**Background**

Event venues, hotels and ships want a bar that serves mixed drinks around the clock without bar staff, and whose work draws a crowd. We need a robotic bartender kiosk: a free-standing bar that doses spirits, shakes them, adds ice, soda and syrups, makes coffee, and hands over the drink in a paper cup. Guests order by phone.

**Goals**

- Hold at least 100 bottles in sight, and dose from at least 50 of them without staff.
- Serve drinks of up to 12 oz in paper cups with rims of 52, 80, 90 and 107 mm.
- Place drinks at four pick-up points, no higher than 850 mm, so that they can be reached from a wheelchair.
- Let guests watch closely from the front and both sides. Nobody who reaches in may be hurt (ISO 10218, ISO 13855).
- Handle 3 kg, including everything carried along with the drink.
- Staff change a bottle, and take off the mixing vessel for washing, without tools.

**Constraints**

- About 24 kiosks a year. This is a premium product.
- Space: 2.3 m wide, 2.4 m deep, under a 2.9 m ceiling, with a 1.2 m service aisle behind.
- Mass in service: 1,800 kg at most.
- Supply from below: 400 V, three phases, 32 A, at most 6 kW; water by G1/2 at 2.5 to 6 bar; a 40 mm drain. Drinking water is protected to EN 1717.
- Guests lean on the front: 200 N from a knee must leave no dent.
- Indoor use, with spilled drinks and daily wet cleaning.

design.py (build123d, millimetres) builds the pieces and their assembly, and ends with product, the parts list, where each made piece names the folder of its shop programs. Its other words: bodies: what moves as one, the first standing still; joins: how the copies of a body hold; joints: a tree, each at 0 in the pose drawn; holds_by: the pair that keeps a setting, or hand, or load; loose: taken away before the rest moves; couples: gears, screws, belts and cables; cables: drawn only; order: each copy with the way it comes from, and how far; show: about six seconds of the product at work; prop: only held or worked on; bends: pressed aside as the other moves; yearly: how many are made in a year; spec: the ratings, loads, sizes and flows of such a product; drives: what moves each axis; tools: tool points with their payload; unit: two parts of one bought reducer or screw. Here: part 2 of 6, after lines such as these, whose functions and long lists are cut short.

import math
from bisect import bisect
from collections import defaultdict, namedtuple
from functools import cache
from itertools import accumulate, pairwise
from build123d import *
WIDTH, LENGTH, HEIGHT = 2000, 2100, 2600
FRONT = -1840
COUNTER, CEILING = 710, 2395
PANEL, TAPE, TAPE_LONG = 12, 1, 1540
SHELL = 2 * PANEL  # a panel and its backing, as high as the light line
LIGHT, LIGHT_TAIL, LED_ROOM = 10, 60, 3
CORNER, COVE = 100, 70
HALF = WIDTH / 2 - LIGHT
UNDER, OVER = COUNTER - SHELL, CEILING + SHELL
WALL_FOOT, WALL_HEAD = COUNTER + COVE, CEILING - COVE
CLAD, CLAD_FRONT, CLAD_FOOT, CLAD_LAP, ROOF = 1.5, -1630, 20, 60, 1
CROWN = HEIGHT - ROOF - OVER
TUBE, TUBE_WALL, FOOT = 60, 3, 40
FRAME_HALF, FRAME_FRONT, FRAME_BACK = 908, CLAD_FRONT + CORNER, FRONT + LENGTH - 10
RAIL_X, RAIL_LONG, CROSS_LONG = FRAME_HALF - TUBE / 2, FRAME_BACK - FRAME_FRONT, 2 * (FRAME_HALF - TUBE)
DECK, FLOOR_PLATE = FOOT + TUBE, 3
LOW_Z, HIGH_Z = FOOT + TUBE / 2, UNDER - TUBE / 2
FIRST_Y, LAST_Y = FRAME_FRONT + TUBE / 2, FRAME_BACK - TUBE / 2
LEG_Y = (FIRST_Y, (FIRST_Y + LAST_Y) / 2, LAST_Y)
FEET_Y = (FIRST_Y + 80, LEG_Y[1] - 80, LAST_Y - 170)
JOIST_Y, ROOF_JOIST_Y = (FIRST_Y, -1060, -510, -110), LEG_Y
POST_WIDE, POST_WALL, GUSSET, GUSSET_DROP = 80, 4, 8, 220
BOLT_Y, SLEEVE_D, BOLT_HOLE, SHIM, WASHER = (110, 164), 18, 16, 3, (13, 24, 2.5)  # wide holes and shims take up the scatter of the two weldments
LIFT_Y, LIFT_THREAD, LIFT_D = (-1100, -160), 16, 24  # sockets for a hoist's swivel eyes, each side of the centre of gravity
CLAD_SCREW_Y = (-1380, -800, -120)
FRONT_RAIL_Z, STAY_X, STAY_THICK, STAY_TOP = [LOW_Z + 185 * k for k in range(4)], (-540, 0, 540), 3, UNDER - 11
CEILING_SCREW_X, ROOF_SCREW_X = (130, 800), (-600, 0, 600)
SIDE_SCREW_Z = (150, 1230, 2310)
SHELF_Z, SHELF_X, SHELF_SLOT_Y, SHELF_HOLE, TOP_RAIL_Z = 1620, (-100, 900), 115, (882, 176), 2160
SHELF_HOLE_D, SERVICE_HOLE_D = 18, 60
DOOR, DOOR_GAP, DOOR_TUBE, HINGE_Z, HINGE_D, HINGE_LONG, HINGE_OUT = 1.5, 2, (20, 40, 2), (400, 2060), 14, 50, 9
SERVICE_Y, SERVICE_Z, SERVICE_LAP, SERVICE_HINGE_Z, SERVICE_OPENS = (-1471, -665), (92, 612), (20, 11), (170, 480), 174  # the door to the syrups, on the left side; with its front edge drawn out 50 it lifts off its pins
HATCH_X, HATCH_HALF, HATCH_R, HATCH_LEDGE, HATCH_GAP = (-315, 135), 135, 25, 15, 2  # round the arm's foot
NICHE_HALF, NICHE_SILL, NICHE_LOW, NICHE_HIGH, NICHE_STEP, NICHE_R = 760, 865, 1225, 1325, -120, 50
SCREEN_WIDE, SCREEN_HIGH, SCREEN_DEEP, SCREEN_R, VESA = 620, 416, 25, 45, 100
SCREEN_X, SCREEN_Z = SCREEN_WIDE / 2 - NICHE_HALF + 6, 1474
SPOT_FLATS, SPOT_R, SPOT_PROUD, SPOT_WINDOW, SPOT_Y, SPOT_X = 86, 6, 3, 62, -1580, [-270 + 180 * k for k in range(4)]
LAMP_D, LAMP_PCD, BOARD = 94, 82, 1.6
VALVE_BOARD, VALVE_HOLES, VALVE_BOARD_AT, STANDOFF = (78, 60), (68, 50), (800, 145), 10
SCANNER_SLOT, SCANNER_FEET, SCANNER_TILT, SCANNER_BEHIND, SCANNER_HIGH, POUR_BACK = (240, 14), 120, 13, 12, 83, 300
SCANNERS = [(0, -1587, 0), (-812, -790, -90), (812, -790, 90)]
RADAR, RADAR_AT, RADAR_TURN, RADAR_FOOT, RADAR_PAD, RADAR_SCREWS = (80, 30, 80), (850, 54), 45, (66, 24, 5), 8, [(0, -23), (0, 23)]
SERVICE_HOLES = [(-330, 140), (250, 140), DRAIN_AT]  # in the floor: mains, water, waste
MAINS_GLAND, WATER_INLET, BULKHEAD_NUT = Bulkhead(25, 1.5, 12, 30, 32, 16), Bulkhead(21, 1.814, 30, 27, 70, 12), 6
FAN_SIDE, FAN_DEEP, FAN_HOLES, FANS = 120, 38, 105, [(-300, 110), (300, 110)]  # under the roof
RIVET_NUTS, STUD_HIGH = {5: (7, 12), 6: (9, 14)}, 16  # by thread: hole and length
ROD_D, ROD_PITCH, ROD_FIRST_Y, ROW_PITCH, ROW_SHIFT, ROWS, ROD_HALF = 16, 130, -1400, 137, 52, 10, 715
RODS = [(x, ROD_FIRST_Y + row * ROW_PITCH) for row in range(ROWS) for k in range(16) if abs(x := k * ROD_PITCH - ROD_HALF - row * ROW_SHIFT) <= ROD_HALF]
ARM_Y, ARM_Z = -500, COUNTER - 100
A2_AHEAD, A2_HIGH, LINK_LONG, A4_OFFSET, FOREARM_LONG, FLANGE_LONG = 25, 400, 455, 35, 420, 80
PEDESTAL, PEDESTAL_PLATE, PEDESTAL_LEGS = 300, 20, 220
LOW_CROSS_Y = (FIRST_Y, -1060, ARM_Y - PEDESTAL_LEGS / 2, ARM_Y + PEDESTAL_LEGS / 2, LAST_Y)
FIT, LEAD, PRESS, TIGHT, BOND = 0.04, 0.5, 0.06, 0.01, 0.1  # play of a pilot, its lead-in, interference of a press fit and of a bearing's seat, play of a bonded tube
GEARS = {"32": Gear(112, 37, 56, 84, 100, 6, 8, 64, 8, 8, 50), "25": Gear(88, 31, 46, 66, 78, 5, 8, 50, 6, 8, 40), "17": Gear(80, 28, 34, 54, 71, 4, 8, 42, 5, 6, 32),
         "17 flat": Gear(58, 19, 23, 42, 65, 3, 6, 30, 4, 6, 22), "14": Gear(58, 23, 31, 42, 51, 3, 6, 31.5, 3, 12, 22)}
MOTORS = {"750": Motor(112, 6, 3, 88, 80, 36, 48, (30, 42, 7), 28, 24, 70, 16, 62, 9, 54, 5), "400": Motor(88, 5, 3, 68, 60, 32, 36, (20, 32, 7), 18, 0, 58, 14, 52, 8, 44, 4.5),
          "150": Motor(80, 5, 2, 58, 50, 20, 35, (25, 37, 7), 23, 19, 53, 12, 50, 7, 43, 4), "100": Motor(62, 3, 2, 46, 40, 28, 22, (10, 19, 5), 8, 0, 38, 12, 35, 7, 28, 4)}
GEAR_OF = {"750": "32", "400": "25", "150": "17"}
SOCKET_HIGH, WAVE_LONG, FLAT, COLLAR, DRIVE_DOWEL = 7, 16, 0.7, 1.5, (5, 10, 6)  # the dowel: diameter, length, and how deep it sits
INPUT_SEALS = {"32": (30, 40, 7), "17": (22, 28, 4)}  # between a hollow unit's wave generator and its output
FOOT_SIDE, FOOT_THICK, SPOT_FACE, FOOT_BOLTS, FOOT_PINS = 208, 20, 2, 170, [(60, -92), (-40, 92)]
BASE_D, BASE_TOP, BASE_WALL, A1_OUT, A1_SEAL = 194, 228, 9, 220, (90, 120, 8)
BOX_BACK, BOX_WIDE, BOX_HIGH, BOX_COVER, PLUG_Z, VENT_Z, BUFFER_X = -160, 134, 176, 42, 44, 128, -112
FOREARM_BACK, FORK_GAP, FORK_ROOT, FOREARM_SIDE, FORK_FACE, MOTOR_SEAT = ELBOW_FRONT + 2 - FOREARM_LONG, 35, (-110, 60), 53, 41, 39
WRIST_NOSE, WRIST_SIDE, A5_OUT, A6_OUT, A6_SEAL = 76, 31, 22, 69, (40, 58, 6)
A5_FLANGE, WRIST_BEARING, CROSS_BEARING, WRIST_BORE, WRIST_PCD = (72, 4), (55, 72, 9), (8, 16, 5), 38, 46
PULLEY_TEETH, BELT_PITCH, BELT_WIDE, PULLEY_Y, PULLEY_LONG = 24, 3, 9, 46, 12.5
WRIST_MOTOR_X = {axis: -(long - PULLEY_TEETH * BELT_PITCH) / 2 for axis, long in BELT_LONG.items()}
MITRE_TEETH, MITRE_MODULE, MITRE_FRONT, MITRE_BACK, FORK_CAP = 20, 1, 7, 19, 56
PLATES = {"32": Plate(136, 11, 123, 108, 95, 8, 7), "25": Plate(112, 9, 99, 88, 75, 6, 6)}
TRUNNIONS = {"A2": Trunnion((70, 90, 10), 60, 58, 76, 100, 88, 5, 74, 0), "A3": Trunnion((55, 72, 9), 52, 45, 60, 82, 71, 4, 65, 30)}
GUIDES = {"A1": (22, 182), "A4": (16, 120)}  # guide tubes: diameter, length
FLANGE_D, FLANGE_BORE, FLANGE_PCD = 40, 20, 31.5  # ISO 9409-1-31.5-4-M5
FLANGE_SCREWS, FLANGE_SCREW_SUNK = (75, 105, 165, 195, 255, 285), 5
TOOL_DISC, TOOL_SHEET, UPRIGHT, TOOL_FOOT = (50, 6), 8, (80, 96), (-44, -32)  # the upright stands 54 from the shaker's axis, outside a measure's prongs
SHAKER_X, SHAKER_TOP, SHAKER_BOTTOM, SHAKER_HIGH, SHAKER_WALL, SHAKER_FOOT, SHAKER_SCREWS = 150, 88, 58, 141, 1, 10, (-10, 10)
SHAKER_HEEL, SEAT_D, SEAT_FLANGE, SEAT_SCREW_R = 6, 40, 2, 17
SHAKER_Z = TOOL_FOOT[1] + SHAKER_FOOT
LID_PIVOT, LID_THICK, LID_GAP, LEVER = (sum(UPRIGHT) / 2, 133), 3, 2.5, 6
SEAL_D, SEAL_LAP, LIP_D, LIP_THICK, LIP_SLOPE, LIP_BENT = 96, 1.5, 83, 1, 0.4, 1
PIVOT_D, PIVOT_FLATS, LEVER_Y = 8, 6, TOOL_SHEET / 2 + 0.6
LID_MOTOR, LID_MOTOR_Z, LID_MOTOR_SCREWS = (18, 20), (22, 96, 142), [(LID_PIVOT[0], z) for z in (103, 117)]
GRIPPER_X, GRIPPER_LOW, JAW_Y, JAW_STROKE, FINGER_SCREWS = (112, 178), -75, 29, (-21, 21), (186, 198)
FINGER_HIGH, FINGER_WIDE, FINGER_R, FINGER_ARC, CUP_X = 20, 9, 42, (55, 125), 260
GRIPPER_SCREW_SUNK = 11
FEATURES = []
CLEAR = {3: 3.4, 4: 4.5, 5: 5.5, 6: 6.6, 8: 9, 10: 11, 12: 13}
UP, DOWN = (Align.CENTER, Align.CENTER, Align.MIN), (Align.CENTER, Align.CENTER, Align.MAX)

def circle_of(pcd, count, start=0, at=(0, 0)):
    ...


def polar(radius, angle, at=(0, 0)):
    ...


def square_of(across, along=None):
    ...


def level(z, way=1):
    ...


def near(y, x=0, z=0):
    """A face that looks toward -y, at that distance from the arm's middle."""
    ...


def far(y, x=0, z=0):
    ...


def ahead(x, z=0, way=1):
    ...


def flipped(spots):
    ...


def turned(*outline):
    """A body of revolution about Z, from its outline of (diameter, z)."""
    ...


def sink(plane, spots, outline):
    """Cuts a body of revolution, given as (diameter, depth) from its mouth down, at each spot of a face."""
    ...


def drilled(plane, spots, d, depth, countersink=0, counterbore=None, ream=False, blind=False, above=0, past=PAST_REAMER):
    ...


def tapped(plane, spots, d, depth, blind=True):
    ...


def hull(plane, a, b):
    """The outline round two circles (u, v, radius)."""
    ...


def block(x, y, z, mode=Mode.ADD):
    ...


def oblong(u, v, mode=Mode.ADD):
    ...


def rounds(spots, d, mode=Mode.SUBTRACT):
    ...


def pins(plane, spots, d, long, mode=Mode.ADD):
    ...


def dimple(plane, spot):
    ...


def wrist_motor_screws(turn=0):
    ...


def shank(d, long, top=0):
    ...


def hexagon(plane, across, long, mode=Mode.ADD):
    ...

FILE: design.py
def make_nut(d, across, high):
    with BuildPart() as nut:
        hexagon(level(0), across, high)
        pins(level(0), [(0, 0)], d, high, Mode.SUBTRACT)
    return nut.part


def make_ring(inside, outside, long):
    with BuildPart() as ring:
        turned((inside, 0), (outside, 0), (outside, long), (inside, long))
    return ring.part


def make_inner_ring(bore, outside, wide):
    return make_ring(bore, bore + 0.32 * (outside - bore), wide)


def make_outer_ring(bore, outside, wide):
    """With its balls and seals."""
    race, land = bore + 0.32 * (outside - bore) + 0.06, bore + 0.7 * (outside - bore)
    with BuildPart() as ring:
        turned((race, 0.3), (land, 0.3), (land, 0), (outside, 0), (outside, wide), (land, wide), (land, wide - 0.3), (race, wide - 0.3))
    return ring.part


def make_lip_seal(inside, outside, wide):
    with BuildPart() as seal:
        turned((outside - 3, 0), (outside, 0), (outside, wide), (inside + 2, wide), (inside - 0.4, wide - 3), (inside + 2, wide - 4.5), (inside + 5, wide - 2), (outside - 3, wide - 2))
    return seal.part


def flat_bore(d, z0, z1):
    """Cuts the bore for a shaft with a flat toward +x."""
    with BuildSketch(level(z0)) as bore:
        Circle(d / 2)
        oblong((d / 2 - FLAT, d), (-d, d), Mode.SUBTRACT)
    extrude(bore.sketch, z1 - z0, mode=Mode.SUBTRACT)


def shaft_flat(d, z0, z1):
    FEATURES.append(dict(kind="flat", plane=Plane((d / 2 - FLAT, 0, 0), (0, 0, 1), (1, 0, 0)), d=d, z=(z0, z1)))
    block((d / 2 - FLAT, d), (-d, d), (z0, z1), Mode.SUBTRACT)


# ---------------------------------------------------------------- motors; z = 0 is the face that the reducer sits on
def stations(size):
    """Along a motor: the stator's front and back, the housing's back, the brake's back, the resolver's back."""
    m = MOTORS[size]
    front = -m.bearing[2] - 1
    back = front - m.stack - 1 - m.bearing[2] - 2
    return front, front - m.stack, back, back - m.brake_long, back - m.brake_long - m.resolver_long


def flange_holes(size):
    if size in GEAR_OF:
        gear = GEARS[GEAR_OF[size]]
        return circle_of(gear.pcd, gear.count, 22.5), CLEAR[gear.screw]
    return wrist_motor_screws(), 4.2  # wide, to tension the belt


def make_motor_housing(size):
    """The collar at its back centres the brake, whose rim centres the resolver."""
    m, (_, stator, back, _, _) = MOTORS[size], stations(size)
    seat, land, can, flange, nest = m.bearing[1] + FIT / 2, m.bearing[1] - 3, m.can - FIT, m.flange - 0.5, m.brake + FIT
    with BuildPart() as housing:
        turned((m.stator + 2 * LEAD, -m.lip), (flange, -m.lip), (flange, -m.lip - m.thick), (can, -m.lip - m.thick), (can, back - COLLAR + 1), (can - 2, back - COLLAR), (nest + 2 * LEAD, back - COLLAR),
               (nest, back - COLLAR + LEAD), (nest, back), (land, back), (land, back + 2),
               (seat, back + 2), (seat, stator - 1 - LEAD), (seat + 2 * LEAD, stator - 1), (m.stator - 3, stator - 1), (m.stator - 3, stator), (m.stator, stator), (m.stator, -m.lip - LEAD))
        drilled(level(-m.lip), *flange_holes(size), m.thick)
        if size in GEAR_OF:
            drilled(level(-m.lip), [(GEARS[GEAR_OF[size]].pcd / 2, 0)], DRIVE_DOWEL[0] + 0.2, m.thick)
        tapped(level(back, -1), circle_of(m.pcd, 3, 60), 3, stator - 1 - back, blind=False)
        drilled(level(back, -1), [(m.pcd / 2, 0)], m.lead, stator - 1 - back)
    return housing.part


def make_motor_shield(size):
    m = MOTORS[size]
    seat, land, wide, nest, flange = m.bearing[1] + FIT / 2, m.bearing[1] - 3, m.bearing[2], m.stator + PRESS, m.flange - 0.5
    pilot = GEARS[GEAR_OF[size]].hub if size in GEAR_OF else m.bearing[1] + 7
    with BuildPart() as shield:
        turned((land, 1.5), (pilot - 2 * LEAD, 1.5), (pilot, 1.5 - LEAD), (pilot, 0), (flange, 0), (flange, -m.lip), (nest, -m.lip), (nest, LEAD - wide), (nest - 2 * LEAD, -wide),
               (seat + 2 * LEAD, -wide), (seat, LEAD - wide), (seat, 0), (land, 0))
        drilled(level(0), *flange_holes(size), m.lip)
    return shield.part


def make_motor_shaft(size):
    m, (_, stator, back, _, tail) = MOTORS[size], stations(size)
    d, wide, end, hub = m.bearing[0] + TIGHT, m.bearing[2], m.nose - FIT, m.bearing[0] + 3 - FIT
    shoulder, tip = (4, 4 + WAVE_LONG) if size in GEAR_OF else (PULLEY_Y - MOTOR_SEAT - m.thick - m.lip, PULLEY_Y + PULLEY_LONG - MOTOR_SEAT - m.thick - m.lip)
    with BuildPart() as shaft:
        turned((m.bore, tip), (end - 2 * LEAD, tip), (end, tip - LEAD), (end, shoulder), (d - 2 * LEAD, shoulder), (d, shoulder - LEAD), (d, -wide), (hub, -wide), (hub, stator - 1),
               (d, stator - 1), (d, back - 1 + LEAD), (d - 2 * LEAD, back - 1), (end, back - 1), (end, tail + LEAD), (end - 2 * LEAD, tail), (m.bore, tail))
        shaft_flat(end, shoulder + 1, tip)
        shaft_flat(end, tail, back - 2)
    return shaft.part


def make_stator(size):
    m, (front, back, *_) = MOTORS[size], stations(size)
    with BuildPart() as stator:
        turned((m.rotor + 1, front), (m.stator - FIT, front), (m.stator - FIT, back), (m.rotor + 1, back))
    return stator.part


def make_rotor(size):
    m, (front, back, *_) = MOTORS[size], stations(size)
    with BuildPart() as rotor:
        turned((m.bearing[0] + 3, front - 2), (m.rotor, front - 2), (m.rotor, back + 2), (m.bearing[0] + 3, back + 2))
    return rotor.part


def make_rear_stator(size, outside, front, back, nest=0):
    """The fixed part of brake or resolver, with the holes of their three screws and of the motor's leads. nest: the bore of a rim at its back."""
    m = MOTORS[size]
    with BuildPart() as ring:
        turned((m.pcd - 6, front), (outside, front), *([(outside, back - COLLAR), (nest, back - COLLAR), (nest, back)] if nest else [(outside, back)]), (m.pcd - 6, back))
        pins(level(back), circle_of(m.pcd, 3, 60), CLEAR[3], front - back, Mode.SUBTRACT)
        pins(level(back), [(m.pcd / 2, 0)], m.lead, front - back, Mode.SUBTRACT)
    return ring.part


def make_rear_rotor(size, front, back):
    m = MOTORS[size]
    with BuildPart() as ring:
        turned((0, front - 1), (m.pcd - 6.6, front - 1), (m.pcd - 6.6, back + 1), (0, back + 1))
        pins(level(front - 2), [(0, 0)], m.nose, 1, Mode.SUBTRACT)
        flat_bore(m.nose, back + 1, front - 2)
    return ring.part


def make_brake(size):
    return make_rear_stator(size, MOTORS[size].brake, *stations(size)[2:4], MOTORS[size].resolver + FIT)


def make_brake_disc(size):
    return make_rear_rotor(size, *stations(size)[2:4])


def make_resolver(size):
    return make_rear_stator(size, MOTORS[size].resolver, *stations(size)[3:5])


def make_resolver_rotor(size):
    return make_rear_rotor(size, *stations(size)[3:5])


SOCKET_X, POWER_SOCKET, SIGNAL_SOCKET = (-4, 5), (-5, 5), (5.5, 11.5)
SOCKET_FLOOR, CATCH_Z, CATCH, LATCH, PLUG_PLAY = -2, -4.5, 0.6, (0.8, 3), 0.1  # the latch: thickness and width


def plug_nose(across, play, mode):
    """The socket's mouth with its keyway, or, less the play, what fills them."""
    (back, front), z = SOCKET_X, (-SOCKET_HIGH, SOCKET_FLOOR - play)
    block((back + 1 + play, front - 1 - play), (across[0] + 1 + play, across[1] - 1 - play), z, mode)
    block((front - 2, front - play), (across[0] + 1.5 + play, across[0] + 3 - play), z, mode)


def latch_side(across, *outline):
    """On the side toward -x, from an outline of (how far out, z)."""
    with BuildSketch(near(-sum(across) / 2)) as side:
        Polygon(*((SOCKET_X[0] - proud, z) for proud, z in outline), align=None)
    extrude(side.sketch, LATCH[1] / 2, both=True)


def make_motor_socket(across):
    """For the phases and earth, or, beside it, for brake and resolver."""
    with BuildPart() as socket:
        block(SOCKET_X, across, (-SOCKET_HIGH, 0))
        plug_nose(across, 0, Mode.SUBTRACT)
        latch_side(across, (0, CATCH_Z), (CATCH, CATCH_Z), (CATCH, CATCH_Z - 0.4), (0, CATCH_Z - 1.6))
    return socket.part


def make_motor_plug(across, proud):
    """As it sits in its socket. The cable leaves a straight one at its end, and an angled one toward +x."""
    end, gap, barb = -SOCKET_HIGH - proud, CATCH + PLUG_PLAY, CATCH_Z + PLUG_PLAY
    with BuildPart() as plug:
        block(SOCKET_X, across, (end, -SOCKET_HIGH))
        plug_nose(across, PLUG_PLAY, Mode.ADD)
        latch_side(across, (0, end), (0, end + 1), (gap, end + 1), (gap, barb), (PLUG_PLAY, barb), (gap, barb + 1.1), (gap + LATCH[0], barb + 1.1), (gap + LATCH[0], end))
    return plug.part


# ---------------------------------------------------------------- strain wave units; z = 0 is the input's face
CLOCK = {"32": (22.5, 22.5), "25": (22.5, 22.5), "17": (22.5, 0), "17 flat": (0, 0), "14": (30, 15)}  # first hole of housing and output
INPUT_SHAFT = {"17 flat": PULLEY_Y + PULLEY_LONG - FORK_FACE - A5_FLANGE[1], "14": A6_OUT - GEARS["14"].long - MITRE_FRONT}


# The units of A5 and A6 have an input shaft of their own, in two ball bearings: one in the housing's back, one in the output. These are drawn as plain seats
def race(d, z):
    """The ridge of the crossed roller bearing."""
    return (d, z - 7), (d + 3, z - 5.5), (d + 3, z - 4.5), (d, z - 3)


def make_reducer_housing(size):
    g = GEARS[size]
    outside = [(A5_FLANGE[0], 0), A5_FLANGE, (g.d - FIT, A5_FLANGE[1])] if size == "17 flat" else [(g.d - FIT, 0)]
    back = [(g.hub + 0.1, 2), (18, 2), (18, CROSS_BEARING[2]), (8, CROSS_BEARING[2]), (8, 0)] if size in INPUT_SHAFT else [(g.hub + 0.1, 0)]
    with BuildPart() as housing:
        turned(*outside, (g.d - FIT, g.body), (g.hub + 0.1, g.body), *race(g.hub + 0.1, g.body)[::-1], *back)
        pins(level(0), circle_of(g.pcd, g.count, CLOCK[size][0]), CLEAR[g.screw], g.body, Mode.SUBTRACT)
    return housing.part


def output_threads(size):
    g = GEARS[size]
    return level(g.long), circle_of(g.out_pcd, g.out_count, CLOCK[size][1]), g.out_screw, 2 * g.out_screw + 1


def make_reducer_output(size):
    g = GEARS[size]
    middle, roof = {"32": GUIDES["A1"][0] + 2, "17": GUIDES["A4"][0] + 4, "14": 12}.get(size, 0), g.long - 6
    if size in INPUT_SHAFT:
        inside = [(middle, g.long - 3.5), (8, g.long - 3.5), (8, g.long - 9), (g.wave + 0.2, g.long - 9)]
    elif size in INPUT_SEALS:
        _, seat, wide = INPUT_SEALS[size]
        inside = [(middle, roof), (seat, roof), (seat, roof - wide), (g.wave + 0.2, roof - wide)]
    else:
        inside = [(middle, roof), (g.wave + 0.2, roof)]
    with BuildPart() as output:
        turned((g.wave + 0.2, 2.5), (g.hub, 2.5), *race(g.hub, g.body), (g.hub, g.long), (middle, g.long), *inside)
        plane, spots, d, depth = output_threads(size)
        pins(plane.offset(-depth), spots, d, depth, Mode.SUBTRACT)
    return output.part


def make_wave_generator(size):
    g = GEARS[size]
    with BuildPart() as wave:
        if size in INPUT_SHAFT:
            long = INPUT_SHAFT[size]
            turned((0, -long), (7, -long), (8 - FIT, LEAD - long), (8 - FIT, CROSS_BEARING[2] + 0.1), (g.wave, CROSS_BEARING[2] + 0.1), (g.wave, g.long - 9.1),
                   (8 - FIT, g.long - 9.1), (8 - FIT, g.long - 4), (0, g.long - 4))
            shaft_flat(8 - FIT, -long, 11.5 - long)
        else:
            m, top = MOTORS[{gear: motor for motor, gear in GEAR_OF.items()}[size]], 4 + WAVE_LONG
            if size in INPUT_SEALS:  # its sleeve runs in the seal, and the motor's shaft is bonded in it all round, so that no grease gets into the bore
                sleeve, end = INPUT_SEALS[size][0], g.long - 6.5
                turned((m.bore, 4), (g.wave, 4), (g.wave, top + 2), (sleeve, top + 2), (sleeve, end), (m.bore, end))
            else:
                turned((0, 4), (g.wave, 4), (g.wave, top), (0, top))
            pins(level(4), [(0, 0)], m.nose, 1, Mode.SUBTRACT)
            flat_bore(m.nose, 5, top + LEAD)
    return wave.part


def make_input_seal(size):
    """In the roof of the output's grease room, with its lip toward the grease and 1 mm smaller than the sleeve."""
    (inside, outside, wide), roof = INPUT_SEALS[size], GEARS[size].long - 6
    with BuildPart() as seal:
        turned((outside - 2, roof - wide), (outside, roof - wide), (outside, roof), (inside + 1, roof), (inside - 1, roof - wide + 1), (inside + 2.4, roof - wide + 0.5), (inside + 3, roof - 1.5), (outside - 2, roof - 1.5))
    return seal.part


# ---------------------------------------------------------------- the joints' own pieces
def make_drive_plate(size):
    """Ties a reducer's output, which stands in its raised hub, to the cheek. z = 0 is the rim's outer face."""
    p, g = PLATES[size], GEARS[size]
    d, nest, floor = p.d - 3 * FIT, g.hub + FIT, p.rise - p.web
    with BuildPart() as plate:
        turned((20, p.rise), (p.hub - 2, p.rise), (p.hub, p.rise - 1), (p.hub, 0), (d, 0), (d, LEAD - p.thick), (d - 2 * LEAD, -p.thick), (nest + 2 * LEAD, -p.thick), (nest, LEAD - p.thick), (nest, floor), (20, floor))
        drilled(level(p.rise), circle_of(g.out_pcd, g.out_count, 22.5), CLEAR[g.out_screw], p.web)
        drilled(level(0), circle_of(p.pcd, 8, 22.5), CLEAR[5], p.thick, countersink=11.2)
        tapped(level(0), circle_of(p.cover_pcd, 8), 4, p.thick, blind=False)  # eight for the cover's four, so that the plate fits in any of its positions
    return plate.part


def make_trunnion(axis, gap):
    """Carries the support bearing and passes the cables. z = 0 is its seat on the cheek."""
    t = TRUNNIONS[axis]
    d, wide, pilot, face = t.bearing[0] + 2 * TIGHT, t.bearing[2], t.pilot - FIT, t.face - t.seat
    with BuildPart() as trunnion:
        turned((t.bore + 6, 5), (t.flange, 5), (t.flange, 0), (pilot, 0), (pilot, gap - t.seat), (d + 3, gap - t.seat - 1), (d + 3, face), (d, face), (d, face - wide + LEAD), (d - 2 * LEAD, face - wide),
               (t.bore + 4, face - wide), (t.bore, face - wide + 2), (t.bore, 2))
        drilled(level(5), circle_of(t.pcd, 6, t.clock), CLEAR[t.screw], 5)
    return trunnion.part


def make_guide_tube(axis):
    """Keeps the cables off the motor's shaft. Both mouths are eased."""
    d, long = GUIDES[axis]
    with BuildPart() as tube:
        Cylinder(d / 2, long, align=UP)
        Cylinder(d / 2 - 1, long, align=UP, mode=Mode.SUBTRACT)
        for mouth in (level(long), level(0, -1)):
            drilled(mouth, [(0, 0)], d - 2, 1, countersink=d - 0.8)
    return tube.part


def make_wrist_trunnion():
    """Turns with the wrist in the far cheek, and carries the cross shaft. z is the wrist's y."""
    d, seat, land, wide, pilot = WRIST_BEARING[0] + 2 * TIGHT, CROSS_BEARING[1] + FIT / 2, CROSS_BEARING[1] - 2, CROSS_BEARING[2], WRIST_BORE - FIT
    with BuildPart() as trunnion:
        turned((seat + 2 * LEAD, MITRE_BACK), (pilot - 2 * LEAD, MITRE_BACK), (pilot, MITRE_BACK + LEAD), (pilot, WRIST_SIDE), (d, WRIST_SIDE), (d, PULLEY_Y - LEAD), (d - 2 * LEAD, PULLEY_Y), (seat + 2 * LEAD, PULLEY_Y),
               (seat, PULLEY_Y - LEAD), (seat, PULLEY_Y - wide), (land, PULLEY_Y - wide), (land, MITRE_BACK + wide), (seat, MITRE_BACK + wide), (seat, MITRE_BACK + LEAD))
        drilled(level(PULLEY_Y), circle_of(WRIST_PCD, 4, 45), CLEAR[3], PULLEY_Y - WRIST_SIDE, counterbore=(6, 5))
    return trunnion.part


def make_cross_shaft():
    d, tip = CROSS_BEARING[0] - FIT, PULLEY_Y + PULLEY_LONG
    with BuildPart() as shaft:
        turned((0, MITRE_FRONT), (d - 2 * LEAD, MITRE_FRONT), (d, MITRE_FRONT + LEAD), (d, tip - LEAD), (d - 2 * LEAD, tip), (0, tip))
        shaft_flat(d, MITRE_FRONT, MITRE_FRONT + 11.5)
        shaft_flat(d, PULLEY_Y + 1, tip)
    return shaft.part


def make_mitre_gear():
    """The cones' apex is the origin; a tooth points along +x."""
    pitch, cone = MITRE_TEETH * MITRE_MODULE / 2, MITRE_TEETH * MITRE_MODULE / math.sqrt(2)
    involute = lambda r: math.tan(a := math.acos(min(cone * math.cos(math.radians(20)) / r, 1))) - a
    flank = [(math.tan(math.pi / 4 + math.atan(h / cone)), math.sqrt(2) * ((math.pi * MITRE_MODULE / 4 - 0.04) / cone + involute(cone) - involute(cone + h))) for h in (-1.25, -0.6, 0, 0.5, 1)]
    rim = [polar(r, math.degrees(side * half) + 360 * k / MITRE_TEETH) for k in range(MITRE_TEETH) for side in (-1, 1) for r, half in flank[::-side]]
    with BuildPart() as gear:
        add(Solid.make_loft([Wire.make_polygon([(x * z, y * z, z) for x, y in rim]) for z in (MITRE_FRONT, pitch)], ruled=True))
        turned((0, pitch), (16, pitch), (16, MITRE_BACK - 1), (10.4, MITRE_BACK - 1), (10.4, MITRE_BACK), (0, MITRE_BACK))
        flat_bore(8, MITRE_FRONT, MITRE_FRONT + 11.5)
        pins(level(MITRE_FRONT + 11.5), [(0, 0)], 8, 2, Mode.SUBTRACT)
    return gear.part


PULLEY_D = PULLEY_TEETH * BELT_PITCH / math.pi - 0.76  # over the teeth, as for HTD 3M


def make_pulley(flange):
    """With one flange, at that height: the driven pulley's lies inward and the motor's outward, so that the belt goes on straight."""
    with BuildPart() as pulley:
        turned((0, 0), (10.4, 0), (10.4, 0.5), (PULLEY_D, 0.5), (PULLEY_D, PULLEY_LONG), (0, PULLEY_LONG))
        pins(level(0.5), circle_of(PULLEY_D - 0.6, PULLEY_TEETH), 1.9, PULLEY_LONG, Mode.SUBTRACT)
        pins(level(flange), [(0, 0)], 25, 1)
        pins(level(0), [(0, 0)], 8, 1, Mode.SUBTRACT)
        flat_bore(8, 1, PULLEY_LONG)
    return pulley.part


def make_belt(axis):
    """Its back, without the teeth"""
    with BuildPart() as belt:
        for r, mode in ((PULLEY_D / 2 + 1.2, Mode.ADD), (PULLEY_D / 2, Mode.SUBTRACT)):
            extrude(hull(level(2), (WRIST_MOTOR_X[axis], 0, r), (0, 0, r)), BELT_WIDE, mode=mode)
    return belt.part


def make_tool_flange():
    """ISO 9409-1-31.5-4-M5. z = 0 is its face."""
    long = FLANGE_LONG - A6_OUT
    with BuildPart() as flange:
        turned((0, -6), (FLANGE_BORE, -6), (FLANGE_BORE, -LEAD), (FLANGE_BORE + 2 * LEAD, 0), (FLANGE_D - 2 * LEAD, 0), (FLANGE_D, -LEAD), (FLANGE_D, -long), (12 - FIT, -long), (12 - FIT, LEAD - long - 3), (11, -long - 3), (0, -long - 3))
        tapped(level(0), circle_of(FLANGE_PCD, 4, 45), 5, long, blind=False)
        drilled(level(0), [(FLANGE_PCD / 2, 0)], 5, 6, ream=True, blind=True)
        drilled(level(0), [polar(FLANGE_PCD / 2, a) for a in FLANGE_SCREWS], CLEAR[3], long, counterbore=(6, FLANGE_SCREW_SUNK))
    return flange.part


def make_plug(d, long, head, high):
    """A round fitting: shank below z = 0, head above."""
    with BuildPart() as plug:
        turned((0, -long), (d, -long), (d, 0), (head, 0), (head, high - 1), (head - 2, high), (0, high))
    return plug.part


def make_grommet(cable, hole):
    """Pushed into a plate from above, where its bead catches."""
    with BuildPart() as grommet:
        turned((cable, 3), (hole + 6, 3), (hole + 8, 0), (hole, 0), (hole, -FLOOR_PLATE), (hole + 1.2, -FLOOR_PLATE), (hole - 1, -FLOOR_PLATE - 3), (cable, -FLOOR_PLATE - 3))
    return grommet.part


def make_gland():
    with BuildPart() as gland:
        turned((4, -6), (8, -6), (8, 0), (11, 0), (11, 9), (8, 12), (4, 12))
        hexagon(level(0), 11, 3)
        pins(level(0), [(0, 0)], 4, 3, Mode.SUBTRACT)
    return gland.part


def make_bulkhead(sizes):
    """A cable gland or a valve that stands on a plate, with its thread through it."""
    d, _, long, across, high, bore = sizes
    with BuildPart() as fitting:
        turned((0, -long), (d, -long), (d, 0), (across - 1, 0), (across - 1, high - 6), (bore + 4, high), (0, high))
        hexagon(level(0), across, 8)
        pins(level(-long), [(0, 0)], bore, long + high, Mode.SUBTRACT)
    return fitting.part


def make_arm_connector():
    with BuildPart() as connector:
        block((-28, 28), (-28, 28), (0, 8))
        turned((0, -6), (40, -6), (40, 8), (46, 8), (46, 40), (28, 55), (0, 55))
        pins(level(0), square_of(44), 4, 8, Mode.SUBTRACT)
    return connector.part


# ---------------------------------------------------------------- the tool; flat pieces lie in xy, with y as the tool's height
def make_tool_disc():
    d, thick = TOOL_DISC
    with BuildPart() as disc:
        turned((0, -4), (FLANGE_BORE - 1, -4), (FLANGE_BORE - FIT, LEAD - 4), (FLANGE_BORE - FIT, 0), (d, 0), (d, thick - 1), (d - 2, thick), (0, thick))
        drilled(level(thick), circle_of(FLANGE_PCD, 4, 45), CLEAR[5], thick)
        drilled(level(thick), [(FLANGE_PCD / 2, 0)], 5.1, thick)
        dimple(ahead(d / 2), (0, thick / 2 - 0.5))
    return disc.part


def make_tool_bracket():
    back, front = UPRIGHT
    low, high = TOOL_FOOT
    with BuildPart() as bracket:
        with BuildSketch() as outline:
            Polygon((TOOL_DISC[1], -12), (56, -12), (56, low), (SHAKER_X + 26, low), (SHAKER_X + 26, high), (front, high), (front, LID_PIVOT[1]), (back, LID_PIVOT[1]), (back, 2), (TOOL_DISC[1], 6), align=None)
            fillet(outline.vertices().sort_by_distance((56, -12))[0], 20)
            fillet([outline.vertices().sort_by_distance(p)[0] for p in ((56, low), (front, high), (back, 2))], 4)
            rounds([LID_PIVOT], front - back, Mode.ADD)
        extrude(amount=TOOL_SHEET)
        drilled(level(TOOL_SHEET), [LID_PIVOT], PIVOT_D + 0.2, TOOL_SHEET)
        drilled(level(0, -1), flipped(LID_MOTOR_SCREWS), CLEAR[3], TOOL_SHEET, countersink=6.8)
        drilled(Plane((SHAKER_X, high, TOOL_SHEET / 2), (1, 0, 0), (0, 1, 0)), [(x, 0) for x in SHAKER_SCREWS], CLEAR[4], high - low)
    return bracket.part


def make_shaker_seat():
    """Stays on the tool. The shaker's foot stands on its flange, and the knurled screw's tip bears in its hole."""
    flange, d, top = SHAKER_BOTTOM + 2, SEAT_D - 2 * FIT, SHAKER_FOOT - 0.5
    with BuildPart() as seat:
        turned((0, 0), (flange, 0), (flange, SEAT_FLANGE), (d, SEAT_FLANGE), (d, top - LEAD), (d - 2 * LEAD, top), (0, top))
        tapped(level(top), [(x, 0) for x in SHAKER_SCREWS], 4, top, blind=False)
        drilled(far(SEAT_D / 2, z=(SHAKER_FOOT + SEAT_FLANGE) / 2), [(0, 0)], 4.2, SEAT_D / 2 - SEAT_SCREW_R - 0.3, blind=True)
    return seat.part


def make_shaker_foot():
    """With its knurled screw undone, the shaker lifts off to be washed."""
    high = SHAKER_FOOT - SEAT_FLANGE
    with BuildPart() as foot:
        with BuildSketch():
            Circle(SHAKER_BOTTOM / 2 + 1)
            rounds([(0, 0)], SEAT_D + 0.2)
        extrude(amount=high)
        tapped(far(SHAKER_BOTTOM / 2 + 1, z=high / 2), [(0, 0)], 4, (SHAKER_BOTTOM - SEAT_D) / 2 + 1.5, blind=False)
    return foot.part


def make_shaker():
    with BuildPart() as shaker:
        for wall, mode in ((0, Mode.ADD), (SHAKER_WALL, Mode.SUBTRACT)):
            with BuildSketch(Plane.XZ) as half:
                Polygon((0, wall), (SHAKER_BOTTOM / 2 - wall + wall * (SHAKER_TOP - SHAKER_BOTTOM) / 2 / SHAKER_HIGH, wall), (SHAKER_TOP / 2 - wall, SHAKER_HIGH), (0, SHAKER_HIGH), align=None)
                fillet(half.vertices().sort_by_distance((SHAKER_BOTTOM / 2, 0))[0], SHAKER_HEEL - wall)
            revolve(axis=Axis.Z, mode=mode)
    return shaker.part


# Shut, the rim bends the gasket's free lip back by 1 mm. That takes 4 to 6 N, or 0.4 N m of the motor's 1 at most, and leaves 0.6 mm of air behind the lip.
LID_Z = SHAKER_Z + SHAKER_HIGH + LID_GAP


def make_lid():
    with BuildPart() as lid:
        Cylinder(SHAKER_TOP / 2 + 1, LID_THICK, align=UP)
    return lid.part


def make_lid_seal():
    """Stretched over the lid's edge, and pulled off to be washed. Its lip points in and down, so that the drink presses it onto the rim. z = 0 is the lid's underside."""
    edge, top, under, root = SHAKER_TOP + 2, LID_THICK + 1, -0.8, SEAL_D - 2.4
    lip = lambda d, above=0: (d, (d - SHAKER_TOP + SHAKER_WALL) / 2 * LIP_SLOPE - LID_GAP - LIP_BENT + above * math.hypot(1, LIP_SLOPE))
    with BuildPart() as seal:
        turned(lip(LIP_D), lip(SEAL_D), (SEAL_D, top), (edge - 2 * SEAL_LAP, top), (edge - 2 * SEAL_LAP, LID_THICK), (edge, LID_THICK), (edge, 0), (edge - 2 * SEAL_LAP, 0), (edge - 2 * SEAL_LAP, under), (root, under),
               lip(root, LIP_THICK), lip(LIP_D, LIP_THICK))
    return seal.part


def double_flat(d, across, mode=Mode.SUBTRACT):
    """A circle with flats toward +y and -y."""
    with BuildSketch(mode=Mode.PRIVATE) as shape:
        Circle(d / 2)
        Rectangle(d, across, mode=Mode.INTERSECT)
    add(shape.sketch, mode=mode)

def make_lid_lever():
    """About its pivot, as it lies with the lid shut. It sits on the flats of the motor's shaft, and bridges the gasket."""
    foot, reach = LID_Z + LID_THICK - LID_PIVOT[1], SHAKER_X - LID_PIVOT[0]
    with BuildPart() as lever:
        with BuildSketch():
            Polygon((0, foot + 2.5), (21, foot + 2.5), (24, foot), (reach + 18, foot), (reach + 12, foot + 7), (0, 7.5), align=None)
            Circle(9)
            double_flat(PIVOT_D + 0.1, PIVOT_FLATS + 0.1)
        extrude(amount=LEVER)
    return lever.part


def make_knurled_screw(d, long, head, high):
    with BuildPart() as screw:
        turned(*shank(d, long), (head, 0), (head, high - 0.5), (head - 1, high), (0, high))
    return screw.part


def worm_wheel(play=0):
    """The output of the lid's motor inside its case, about the pivot; z runs toward the far side."""
    return (0, -20 - play), (14 + play, -20 - play), (14 + play, -10 + play), (PIVOT_D - FIT + play, -10 + play)


def make_lid_motor():
    """A worm gear head on the upright, and under it the motor with its encoder."""
    (wide, deep), (low, middle, high), x = LID_MOTOR, LID_MOTOR_Z, LID_PIVOT[0]
    with BuildPart() as motor:
        block((x - wide / 2, x + wide / 2), (-TOOL_SHEET / 2 - deep, -TOOL_SHEET / 2), (middle, high))
        fillet(motor.edges().filter_by(Axis.Y).group_by(Axis.Z)[-1], wide / 2 - 1)
        pins(level(low), [(x, -(TOOL_SHEET + deep) / 2)], wide - 2, middle - low)
        sink(far(0, *LID_PIVOT), [(0, 0)], [(PIVOT_D + 0.06, 0), *((d, -z) for d, z in worm_wheel(0.1)[:0:-1])])
        pins(near(TOOL_SHEET / 2), LID_MOTOR_SCREWS, 3, 8, Mode.SUBTRACT)
    return motor.part


LID_SHAFT_END = LEVER_Y + LEVER - 0.3


def make_lid_motor_shaft():
    with BuildPart() as shaft:
        turned(*worm_wheel(), (PIVOT_D - FIT, LID_SHAFT_END), (4, LID_SHAFT_END), (4, LID_SHAFT_END - 18), (0, LID_SHAFT_END - 18))
        for side in (-1, 1):
            block((-PIVOT_D, PIVOT_D), (side * PIVOT_FLATS / 2, side * PIVOT_D), (LEVER_Y, LID_SHAFT_END), Mode.SUBTRACT)
    return shaft.part


PINION_D, PINION_LONG, PINION_AT = 5, 14, (GRIPPER_X[1] - 7, 0, GRIPPER_LOW + 12.5)


def jaw_boxes(side):
    """A jaw's slide, neck and rack, as (x, y, z) ranges."""
    y, front = side * JAW_Y, GRIPPER_X[1]
    return [((front - 11, front - 3), (y - 7, y + 7), (GRIPPER_LOW + 2, GRIPPER_LOW + 12)), ((front - 3, front + 1), (y - 7, y + 7), (GRIPPER_LOW + 4, GRIPPER_LOW + 10)),
            (sorted(PINION_AT[0] + side * (PINION_D / 2 + out) for out in (0.1, 3)), sorted((y + 7 * side, -(JAW_STROKE[1] + 3) * side)), (GRIPPER_LOW + 12, GRIPPER_LOW + 16))]


def make_gripper():
    back, front = GRIPPER_X
    with BuildPart() as gripper:
        block((back, front - 14), (-18, 18), (GRIPPER_LOW, TOOL_FOOT[0]))
        chamfer(gripper.edges().filter_by(Axis.X), 3)
        block((front - 14, front), (-JAW_Y - JAW_STROKE[1] - 10, JAW_Y + JAW_STROKE[1] + 10), (GRIPPER_LOW, GRIPPER_LOW + 19))
        block((front - 14, front), (-18, 18), (GRIPPER_LOW, TOOL_FOOT[0]))
        for side in (-1, 1):
            ends = sorted(side * s for s in JAW_STROKE)
            for x, y, z in jaw_boxes(side):
                block((x[0] - 0.05, x[1] + 0.05), (y[0] + ends[0], y[1] + ends[1]), (z[0] - 0.05, z[1] + 0.05), Mode.SUBTRACT)
        pins(level(PINION_AT[2] - 0.05), [PINION_AT[:2]], PINION_D + 0.1, PINION_LONG + 0.1, Mode.SUBTRACT)
        sink(level(GRIPPER_LOW, -1), [(SHAKER_X + x, 0) for x in SHAKER_SCREWS], [(7.5, 0), (7.5, GRIPPER_SCREW_SUNK), (CLEAR[4], GRIPPER_SCREW_SUNK), (CLEAR[4], TOOL_FOOT[0] - GRIPPER_LOW)])
    return gripper.part


def jaw_threads(side):
    return level(TOOL_FOOT[0] - FINGER_HIGH), [(x, side * JAW_Y) for x in FINGER_SCREWS], 3, 8


def make_gripper_jaw(side):
    with BuildPart() as jaw:
        for box in jaw_boxes(side):
            block(*box)
        plane, spots, d, depth = jaw_threads(side)
        block((GRIPPER_X[1] + 1, FINGER_SCREWS[1] + 6), (side * JAW_Y - 7, side * JAW_Y + 7), (plane.origin.Z - depth, plane.origin.Z))
        pins(plane.offset(-depth), spots, d, depth, Mode.SUBTRACT)
    return jaw.part


def make_finger():
    """The tips open to 109, past the large cup's rim, and close on cups from 42 across."""
    middle = FINGER_R + FINGER_WIDE / 2
    tips, root = [polar(middle, a, (CUP_X, 0)) for a in FINGER_ARC], (FINGER_SCREWS[1] + 8, JAW_Y, 6.5)
    with BuildPart() as finger:
        with BuildSketch():
            with BuildLine():
                CenterArc((CUP_X, 0), middle, FINGER_ARC[0], FINGER_ARC[1] - FINGER_ARC[0])
            trace(line_width=FINGER_WIDE)
            rounds(tips[:1], FINGER_WIDE, Mode.ADD)
            add([hull(Plane.XY, root, (*tips[1], FINGER_WIDE / 2)), hull(Plane.XY, (FINGER_SCREWS[0], *root[1:]), root)])
        extrude(amount=FINGER_HIGH)
        drilled(level(FINGER_HIGH), [(x, JAW_Y) for x in FINGER_SCREWS], CLEAR[3], FINGER_HIGH)
    return finger.part


# ---------------------------------------------------------------- frames; each tube lies along x
def tube(long, wide=TUBE, high=TUBE, wall=TUBE_WALL):
    with BuildSketch(ahead(-long / 2)) as section_of_tube:
        RectangleRounded(wide, high, 2 * wall)
        RectangleRounded(wide - 2 * wall, high - 2 * wall, wall, mode=Mode.SUBTRACT)
    extrude(section_of_tube.sketch, long)
    FEATURES.append(dict(kind="tube", long=long, wide=wide, high=high, wall=wall))


def make_strut(long):
    """A plain length, with a vent for welding."""
    with BuildPart() as strut:
        tube(long)
        drilled(level(-TUBE / 2, -1), [(long / 2 - 45, 0)], 5, TUBE_WALL)
    return strut.part


def along_rail(ys):
    return [(y - LEG_Y[1], 0) for y in ys]


RAIL_NUTS, POST_NUTS = along_rail((FIRST_Y, *CLAD_SCREW_Y)), [(z - (OVER + FOOT) / 2, 0) for z in SIDE_SCREW_Z]
BEAM_NUTS, JOIST_NUTS = [(u, v * (CROWN - TUBE) / 2) for v in (-1, 1) for u, _ in RAIL_NUTS], [(side * x, 0) for side in (-1, 1) for x in CEILING_SCREW_X]


def make_rivet_nut(d):
    """Set flush, without the bulge behind the wall"""
    hole, long = RIVET_NUTS[d]
    with BuildPart() as nut:
        turned((d, -long), (hole, -long), (hole, 0), (d + 0.4, 0), (d + 0.4, -4), (d, -4))
    return nut.part


def make_side_rail():
    with BuildPart() as rail:
        tube(RAIL_LONG)
        drilled(near(TUBE / 2), RAIL_NUTS, RIVET_NUTS[5][0], TUBE_WALL)
        drilled(near(TUBE / 2), along_rail(BOLT_Y), SLEEVE_D, TUBE)
        drilled(level(TUBE / 2), along_rail(FEET_Y), CLEAR[12], TUBE)
    return rail.part


def make_post():
    with BuildPart() as post:
        tube(OVER - FOOT, TUBE, POST_WIDE, POST_WALL)
        drilled(level(POST_WIDE / 2), POST_NUTS, RIVET_NUTS[5][0], POST_WALL)
    return post.part


def make_canopy_beam():
    with BuildPart() as beam:
        tube(RAIL_LONG, TUBE, CROWN, POST_WALL)
        drilled(near(TUBE / 2), BEAM_NUTS, RIVET_NUTS[5][0], POST_WALL)
        for way in (1, -1):  # in both walls, as the left beam is the right one turned over
            drilled(level(way * CROWN / 2, way), along_rail(LIFT_Y), LIFT_D, POST_WALL)
    return beam.part


def make_ceiling_joist():
    with BuildPart() as joist:
        tube(CROSS_LONG)
        drilled(level(-TUBE / 2, -1), JOIST_NUTS, RIVET_NUTS[6][0], TUBE_WALL)
        drilled(level(-TUBE / 2, -1), [(CROSS_LONG / 4, 0)], 5, TUBE_WALL)
    return joist.part


def make_roof_joist():
    with BuildPart() as joist:
        tube(CROSS_LONG)
        drilled(level(TUBE / 2), [(x, y) for x in ROOF_SCREW_X for y in (-TUBE / 4, TUBE / 4)], RIVET_NUTS[5][0], TUBE_WALL)
        drilled(far(TUBE / 2), [(x, 0) for x, _ in CROWN_BACK_SCREWS], RIVET_NUTS[5][0], TUBE_WALL)
    return joist.part


def make_plate(u, v, thick, holes=(), d=0):
    with BuildPart() as plate:
        with BuildSketch():
            oblong(u, v)
            if holes:
                rounds(holes, d)
        extrude(amount=thick)
    return plate.part


def make_foot_gusset():
    return make_plate((SHELL, FRAME_BACK), (FOOT, UNDER), GUSSET - SHIM, [(y, z) for y in BOLT_Y for z in (LOW_Z, HIGH_Z)], BOLT_HOLE)


def make_shim():
    """Between a side rail and the foot gusset, once the upper frame stands. Thinner and thicker ones are cut to suit."""
    return make_plate((BOLT_Y[0] - 25, BOLT_Y[1] + 25), (-24, 24), SHIM, [(y, 0) for y in BOLT_Y], BOLT_HOLE)


def make_head_gusset():
    return make_plate((SHELL, FRAME_BACK), (OVER - GUSSET_DROP, OVER + CROWN), GUSSET)


def make_stay():
    """Stands before the two front cross rails, and carries the front rails."""
    return make_plate((CLAD_FRONT + CLAD + TAPE + DOOR_TUBE[0], FRAME_FRONT), (FOOT, STAY_TOP), STAY_THICK)


def radar_foot():
    SlotOverall(*RADAR_FOOT[:2], rotation=90)


def make_radar_pad():
    with BuildPart() as pad:
        with BuildSketch():
            radar_foot()
        extrude(amount=RADAR_PAD)
        tapped(level(RADAR_PAD), RADAR_SCREWS, 5, RADAR_PAD, blind=False)
    return pad.part


def make_pedestal_plate():
    with BuildPart() as plate:
        with BuildSketch():
            RectangleRounded(PEDESTAL, PEDESTAL, 10)
        extrude(amount=PEDESTAL_PLATE)
        tapped(level(PEDESTAL_PLATE), square_of(FOOT_BOLTS), 10, PEDESTAL_PLATE, blind=False)
        drilled(level(PEDESTAL_PLATE), FOOT_PINS, 8, 10.5, blind=True)  # reamed H7
    return plate.part


FLOOR_HALF, FLOOR_BAYS = CROSS_LONG / 2 - 10, ((FIRST_Y, LOW_CROSS_Y[2]), (LOW_CROSS_Y[3], LAST_Y))


def make_floor_plate(bay):
    front, back = FLOOR_BAYS[bay]
    with BuildPart() as floor:
        with BuildSketch():
            oblong((-FLOOR_HALF, FLOOR_HALF), (front, back))
            oblong((-PEDESTAL / 2 - 5, PEDESTAL / 2 + 5), (ARM_Y - PEDESTAL / 2 - 5, ARM_Y + PEDESTAL / 2 + 5), Mode.SUBTRACT)
            rounds(floor_nuts(bay), RIVET_NUTS[6][0])
            if bay:
                for at, d in zip(SERVICE_HOLES, (MAINS_GLAND.d + 0.5, WATER_INLET.d + 0.5, SERVICE_HOLE_D)):
                    rounds([at], d)
        extrude(amount=FLOOR_PLATE)
    return floor.part


# Bought units: size, and where the middle of the underside stands
ON_FLOOR, ON_SHELF = DECK + FLOOR_PLATE, SHELF_Z + FLOOR_PLATE
UNITS = {"Arm controller": ((480, 460, 270), (-605, -70, ON_FLOOR)), "Switch cabinet": ((500, 400, 480), (-45, 0, ON_FLOOR)), "Chiller": ((440, 380, 480), (560, -150, ON_FLOOR)),
         "Ice maker": ((380, 560, 440), (500, -1000, ON_FLOOR)), "Syrup pumps": ((300, 400, 250), (-250, -1077, ON_FLOOR)), "Syrup box": ((300, 190, 240), (-680, -1368, ON_FLOOR)),
         "Ice dispenser": ((200, 205, 420), (5, 132, ON_SHELF)), "Coffee unit": ((450, 200, 480), (350, 132, ON_SHELF)), "Valve manifold": ((160, 120, 110), (670, 115, ON_SHELF))}
SHELF_UNITS, UNIT_SCREW_Y = ("Ice dispenser", "Coffee unit", "Valve manifold"), (81, 165)
# On the floor each but the syrup box is screwed down by four lugs, so far apart across and along
FLOOR_UNITS, UNIT_LUG = {"Chiller": (468, 280), "Arm controller": (400, 488), "Switch cabinet": (528, 200), "Ice maker": (408, 400), "Syrup pumps": (328, 300)}, (32, 3)
FILTER_STAND = (130, 3, 150)  # a tube's diameter, wall and height


def bay_of(piece):
    return int(UNITS[piece][1][1] > ARM_Y)


def floor_screws(piece):
    x, y, _ = UNITS[piece][1]
    return [(x + u, y + v) for u, v in square_of(*FLOOR_UNITS[piece])]


def floor_nuts(bay):
    return [spot for piece in FLOOR_UNITS if bay_of(piece) == bay for spot in floor_screws(piece)]


def make_filter_stand():
    d, wall, high = FILTER_STAND
    return make_ring(d - 2 * wall, d, high)


def unit_screws(piece):
    (wide, _, _), (x, _, _) = UNITS[piece]
    return [(x + side * (wide / 2 - 25), y) for side in (-1, 1) for y in UNIT_SCREW_Y]


def make_shelf():
    with BuildPart() as shelf:
        with BuildSketch():
            oblong(SHELF_X, (SHELL, FRAME_BACK - 10))
            add(hull(Plane.XY, (SHELF_X[0] + 70, SHELF_SLOT_Y, 24), (SHELF_X[1] - 180, SHELF_SLOT_Y, 24)), mode=Mode.SUBTRACT)
            rounds([spot for piece in SHELF_UNITS for spot in unit_screws(piece)], CLEAR[5] + 1)
            rounds([SHELF_HOLE], SHELF_HOLE_D)
        extrude(amount=FLOOR_PLATE)
        tapped(level(FLOOR_PLATE), VALVE_SCREWS, 3, FLOOR_PLATE, blind=False)
    return shelf.part


VALVE_SCREWS = [(VALVE_BOARD_AT[0] + u, VALVE_BOARD_AT[1] + v) for u, v in square_of(*VALVE_HOLES)]


# ---------------------------------------------------------------- the C: counter, wall and ceiling
# Each is in two halves, as no sheet is wide enough
def deck_half(side, inset=0):
    """The plan of half a counter or ceiling."""
    with BuildSketch() as plan:
        oblong((0, side * (HALF - inset)), (FRONT + LIGHT + inset, -COVE))
        fillet(plan.vertices().sort_by_distance((side * HALF, FRONT))[0], CORNER - LIGHT - inset)
    return plan.sketch


def arm_opening(mode=Mode.SUBTRACT):
    """About the arm's axis, as are the hatch and its joints."""
    long = BOX_COVER + 2 - BOX_BACK
    Circle(BASE_D / 2 + 1, mode=mode)
    with Locations((-long / 2, 0)):
        RectangleRounded(long, BOX_WIDE + 2, 5, mode=mode)


def hatch_outline(inset, y, mode):
    with Locations((sum(HATCH_X) / 2, y)):
        RectangleRounded(HATCH_X[1] - HATCH_X[0] - 2 * inset, 2 * (HATCH_HALF - inset), HATCH_R - inset, mode=mode)


def make_hatch():
    """One of two halves on the backing's ledge. With their sealant cut they lift out, and bare the arm's plug and foot screws; the arm then rises through the counter"""
    with BuildPart() as hatch:
        with BuildSketch():
            hatch_outline(HATCH_GAP, 0, Mode.ADD)
            oblong(HATCH_X, (HATCH_GAP / 2, HATCH_HALF), Mode.INTERSECT)
            arm_opening()
        extrude(amount=PANEL)
    return hatch.part


def make_hatch_joint():
    """In the counter's colour"""
    with BuildPart() as joint:
        with BuildSketch():
            hatch_outline(0, 0, Mode.ADD)
            hatch_outline(HATCH_GAP, 0, Mode.SUBTRACT)
            oblong(HATCH_X, (-HATCH_GAP / 2, HATCH_GAP / 2))
            arm_opening()
        extrude(amount=-4)
    return joint.part


def make_counter_joint():
    """Keeps spills out of the base"""
    with BuildPart() as joint:
        with BuildSketch():
            arm_opening(Mode.ADD)
            rounds([(0, 0)], BASE_D - 2.9)
            oblong((BOX_BACK, 0), (2.1 - BOX_WIDE / 2, BOX_WIDE / 2 - 2.1), Mode.SUBTRACT)
            with Locations((BOX_BACK, 0)):
                RectangleRounded(2 * BOX_COVER, BOX_WIDE - 8, 6, mode=Mode.SUBTRACT)
        extrude(amount=-4)
    return joint.part


SPOTS = [(x, SPOT_Y) for x in SPOT_X]
SERVED, CUP_Z = SPOTS[2], COUNTER + SPOT_PROUD


def spot_outline(play=0):
    with BuildSketch(mode=Mode.PRIVATE) as spot:
        RegularPolygon(SPOT_FLATS / 2 - play, 6, major_radius=False)
        fillet(spot.vertices(), SPOT_R - play)
    return spot.sketch


def make_counter(side):
    with BuildPart() as counter:
        with BuildSketch():
            add(deck_half(side))
            hatch_outline(0, ARM_Y, Mode.SUBTRACT)
            add([Pos(*at) * spot_outline() for at in SPOTS], mode=Mode.SUBTRACT)
        extrude(amount=PANEL)
    return counter.part


def make_counter_backing(side):
    with BuildPart() as backing:
        with BuildSketch():
            add(deck_half(side, LED_ROOM))
            hatch_outline(HATCH_LEDGE, ARM_Y, Mode.SUBTRACT)
            rounds(SPOTS, SPOT_WINDOW)
        extrude(amount=PANEL)
        drilled(level(PANEL), [spot for at in SPOTS if at[0] * side > 0 for spot in circle_of(LAMP_PCD, 3, 90, at)], 2.1, PANEL)
    return backing.part


def scanner_slots():
    for x, y, turn in SCANNERS:
        with Locations(Pos(x, y) * Rot(Z=turn)):
            SlotOverall(*SCANNER_SLOT, mode=Mode.SUBTRACT)


def scanner_screws(x, y, turn):
    return [tuple((Pos(x, y) * Rot(Z=turn) * Pos(u, v)).position)[:2] for u, v in square_of(SCANNER_FEET, 46)]


def ceiling_screws(side):
    return [(side * x, y) for x in CEILING_SCREW_X for y in JOIST_Y]


def make_ceiling(side):
    with BuildPart() as ceiling:
        with BuildSketch():
            add(deck_half(side, TAPE))
            oblong((-HALF, HALF), (-COVE - TAPE, 0), Mode.SUBTRACT)
            scanner_slots()
        extrude(amount=PANEL)
        tapped(level(0, -1), flipped([rod for rod in RODS if rod[0] * side > 0]), ROD_D, PANEL, blind=False)
        drilled(level(0, -1), flipped(ceiling_screws(side)), CLEAR[6], PANEL, countersink=13.5)
    return ceiling.part


def make_ceiling_backing():
    """The right half; turned over, it is the left one."""
    with BuildPart() as backing:
        with BuildSketch():
            add(deck_half(1, LED_ROOM))
            scanner_slots()
        extrude(amount=PANEL)
        drilled(level(PANEL), ceiling_screws(1), 8, PANEL)
        drilled(level(PANEL), [spot for scanner in SCANNERS for spot in scanner_screws(*scanner) if spot[0] > 0], 2.8, PANEL)
    return backing.part


def niche_outline():
    with BuildSketch() as outline:
        Polygon((-NICHE_HALF, NICHE_SILL), (NICHE_HALF, NICHE_SILL), (NICHE_HALF, NICHE_HIGH), (NICHE_STEP, NICHE_HIGH), (NICHE_STEP, NICHE_LOW), (-NICHE_HALF, NICHE_LOW), align=None)
        fillet(outline.vertices(), NICHE_R - 2)
    return outline.sketch


SCREEN_SCREWS = [(SCREEN_X + u, SCREEN_Z + v) for u, v in square_of(VESA)]
SCREEN_LEAD = (SCREEN_X + 225, SCREEN_Z)


def make_wall(side):
    with BuildPart() as wall:
        with BuildSketch():
            oblong((0, side * HALF), (WALL_FOOT, WALL_HEAD))
            add(niche_outline(), mode=Mode.SUBTRACT)
            rounds([SCREEN_LEAD], 30)
            rounds(SCREEN_SCREWS, 5.5)
        extrude(amount=PANEL)
    return wall.part


def make_cove():
    with BuildPart() as cove:
        with BuildSketch(ahead(-HALF)):
            Circle(COVE + PANEL)
            Circle(COVE, mode=Mode.SUBTRACT)
            oblong((0, 2 * COVE), (-2 * COVE, 0), Mode.INTERSECT)
        extrude(amount=2 * HALF)
    return cove.part


# ---------------------------------------------------------------- light line and cladding
def wrap(half, thick, tail, high):
    """A band across x with two round corners, whose ends rise along z. Its outer face lies on z = 0."""
    with BuildSketch(Plane.XZ) as band:
        for inset, mode in ((0, Mode.ADD), (thick, Mode.SUBTRACT)):
            with Locations((0, 2 * CORNER)):
                RectangleRounded(2 * (half - inset), 4 * CORNER - 2 * inset, CORNER - inset, mode=mode)
        oblong((-half, half), (0, CORNER + tail), Mode.INTERSECT)
    extrude(band.sketch, -high)
    FEATURES.append(dict(kind="wrap", half=half, thick=thick, tail=tail, high=high))


def make_front_light():
    with BuildPart() as light:
        wrap(WIDTH / 2, LIGHT, LIGHT_TAIL, SHELL)
    return light.part


SIDE_LIGHT = (FRONT + CORNER + LIGHT_TAIL, -COVE - LIGHT_TAIL)


def make_side_light():
    return make_plate(SIDE_LIGHT, (0, SHELL), LIGHT)


def make_wall_light():
    with BuildPart() as light:
        with BuildSketch():
            for out, mode in ((SHELL, Mode.ADD), (0, Mode.SUBTRACT)):
                with Locations((-2 * COVE, (COUNTER + CEILING) / 2)):
                    RectangleRounded(4 * COVE + 2 * out, CEILING - COUNTER + 2 * out, COVE + out, mode=mode)
            oblong((SIDE_LIGHT[1], SHELL), (UNDER, OVER), Mode.INTERSECT)
        extrude(amount=LIGHT)
    return light.part


def make_tape(wide):
    """An elastic bond, where acrylic lies on metal."""
    with BuildPart() as tape:
        Box(TAPE_LONG, wide, TAPE, align=UP)
    return tape.part


def make_led_strip(long):
    with BuildPart() as strip:
        Box(long, 8, LED_ROOM - 0.5, align=UP)
    return strip.part


def make_front_cladding(high, rows):
    with BuildPart() as cladding:
        wrap(FRAME_HALF + CLAD, CLAD, CLAD_LAP, high)
        pins(ahead(-WIDTH / 2), [(v, FIRST_Y - CLAD_FRONT) for v in rows], CLEAR[5] + 1, WIDTH, Mode.SUBTRACT)
    return cladding.part


BASE_ROWS, CROWN_ROWS = (LOW_Z - CLAD_FOOT, HIGH_Z - CLAD_FOOT), (TUBE / 2, CROWN - TUBE / 2)


def make_side_cladding(high, rows, doorway=False):
    """y = 0 is the edge away from the C; at the back it follows the cove."""
    with BuildPart() as cladding:
        with BuildSketch():
            oblong((FRAME_FRONT + CLAD_LAP + 1, SHELL - 1), (0, high))
            oblong((-COVE + 1, SHELL - 1), (0, high + COVE))
            rounds([(-COVE, high + SHELL + COVE)], 2 * (COVE + PANEL + 2))
            rounds([(y, v) for y in CLAD_SCREW_Y for v in rows], CLEAR[5] + 1)
            if doorway:
                oblong((FRAME_FRONT, SERVICE_Y[1] - SERVICE_LAP[0]), (SERVICE_Z[0] + SERVICE_LAP[1] - CLAD_FOOT, SERVICE_Z[1] - SERVICE_LAP[1] - CLAD_FOOT), Mode.SUBTRACT)
                with Locations(*((SERVICE_Y[1] + HINGE_OUT, z - CLAD_FOOT - 10) for z in SERVICE_HINGE_Z)):  # for the hinges' pins, which are welded to the leg
                    RectangleRounded(HINGE_D + 4, HINGE_LONG + 36, 2, mode=Mode.SUBTRACT)
        extrude(amount=CLAD)
    return cladding.part


def roof_screws(half):
    return [(x, y) for x in ROOF_SCREW_X for y in (ROOF_JOIST_Y[half] + TUBE / 4, ROOF_JOIST_Y[half + 1] - TUBE / 4)]


FAN_SCREWS = [(x + u, y + v) for x, y in FANS for u, v in square_of(FAN_HOLES)]


def make_roof(half):
    with BuildPart() as roof:
        with BuildSketch() as plan:
            oblong((-FRAME_HALF - CLAD, FRAME_HALF + CLAD), ((CLAD_FRONT, LEG_Y[1] - 0.5), (LEG_Y[1] + 0.5, FRAME_BACK + CLAD))[half])
            if half:
                with Locations(*FANS), GridLocations(1, 9, 1, 11):
                    SlotOverall(90, 5, mode=Mode.SUBTRACT)
                rounds(FAN_SCREWS, CLEAR[5])
            else:
                fillet(plan.vertices().group_by(Axis.Y)[0], CORNER)
            rounds(roof_screws(half), CLEAR[5] + 1)
            rounds([(side * RAIL_X, LIFT_Y[half]) for side in (-1, 1)], LIFT_THREAD + 4)
        extrude(amount=ROOF)
    return roof.part


CROWN_BACK_SCREWS = [(x + 30, HEIGHT - ROOF - TUBE / 2) for x in ROOF_SCREW_X]


def make_crown_back():
    return make_plate((-FRAME_HALF, FRAME_HALF), (OVER + 1, OVER + CROWN), CLAD, CROWN_BACK_SCREWS, CLEAR[5] + 1)
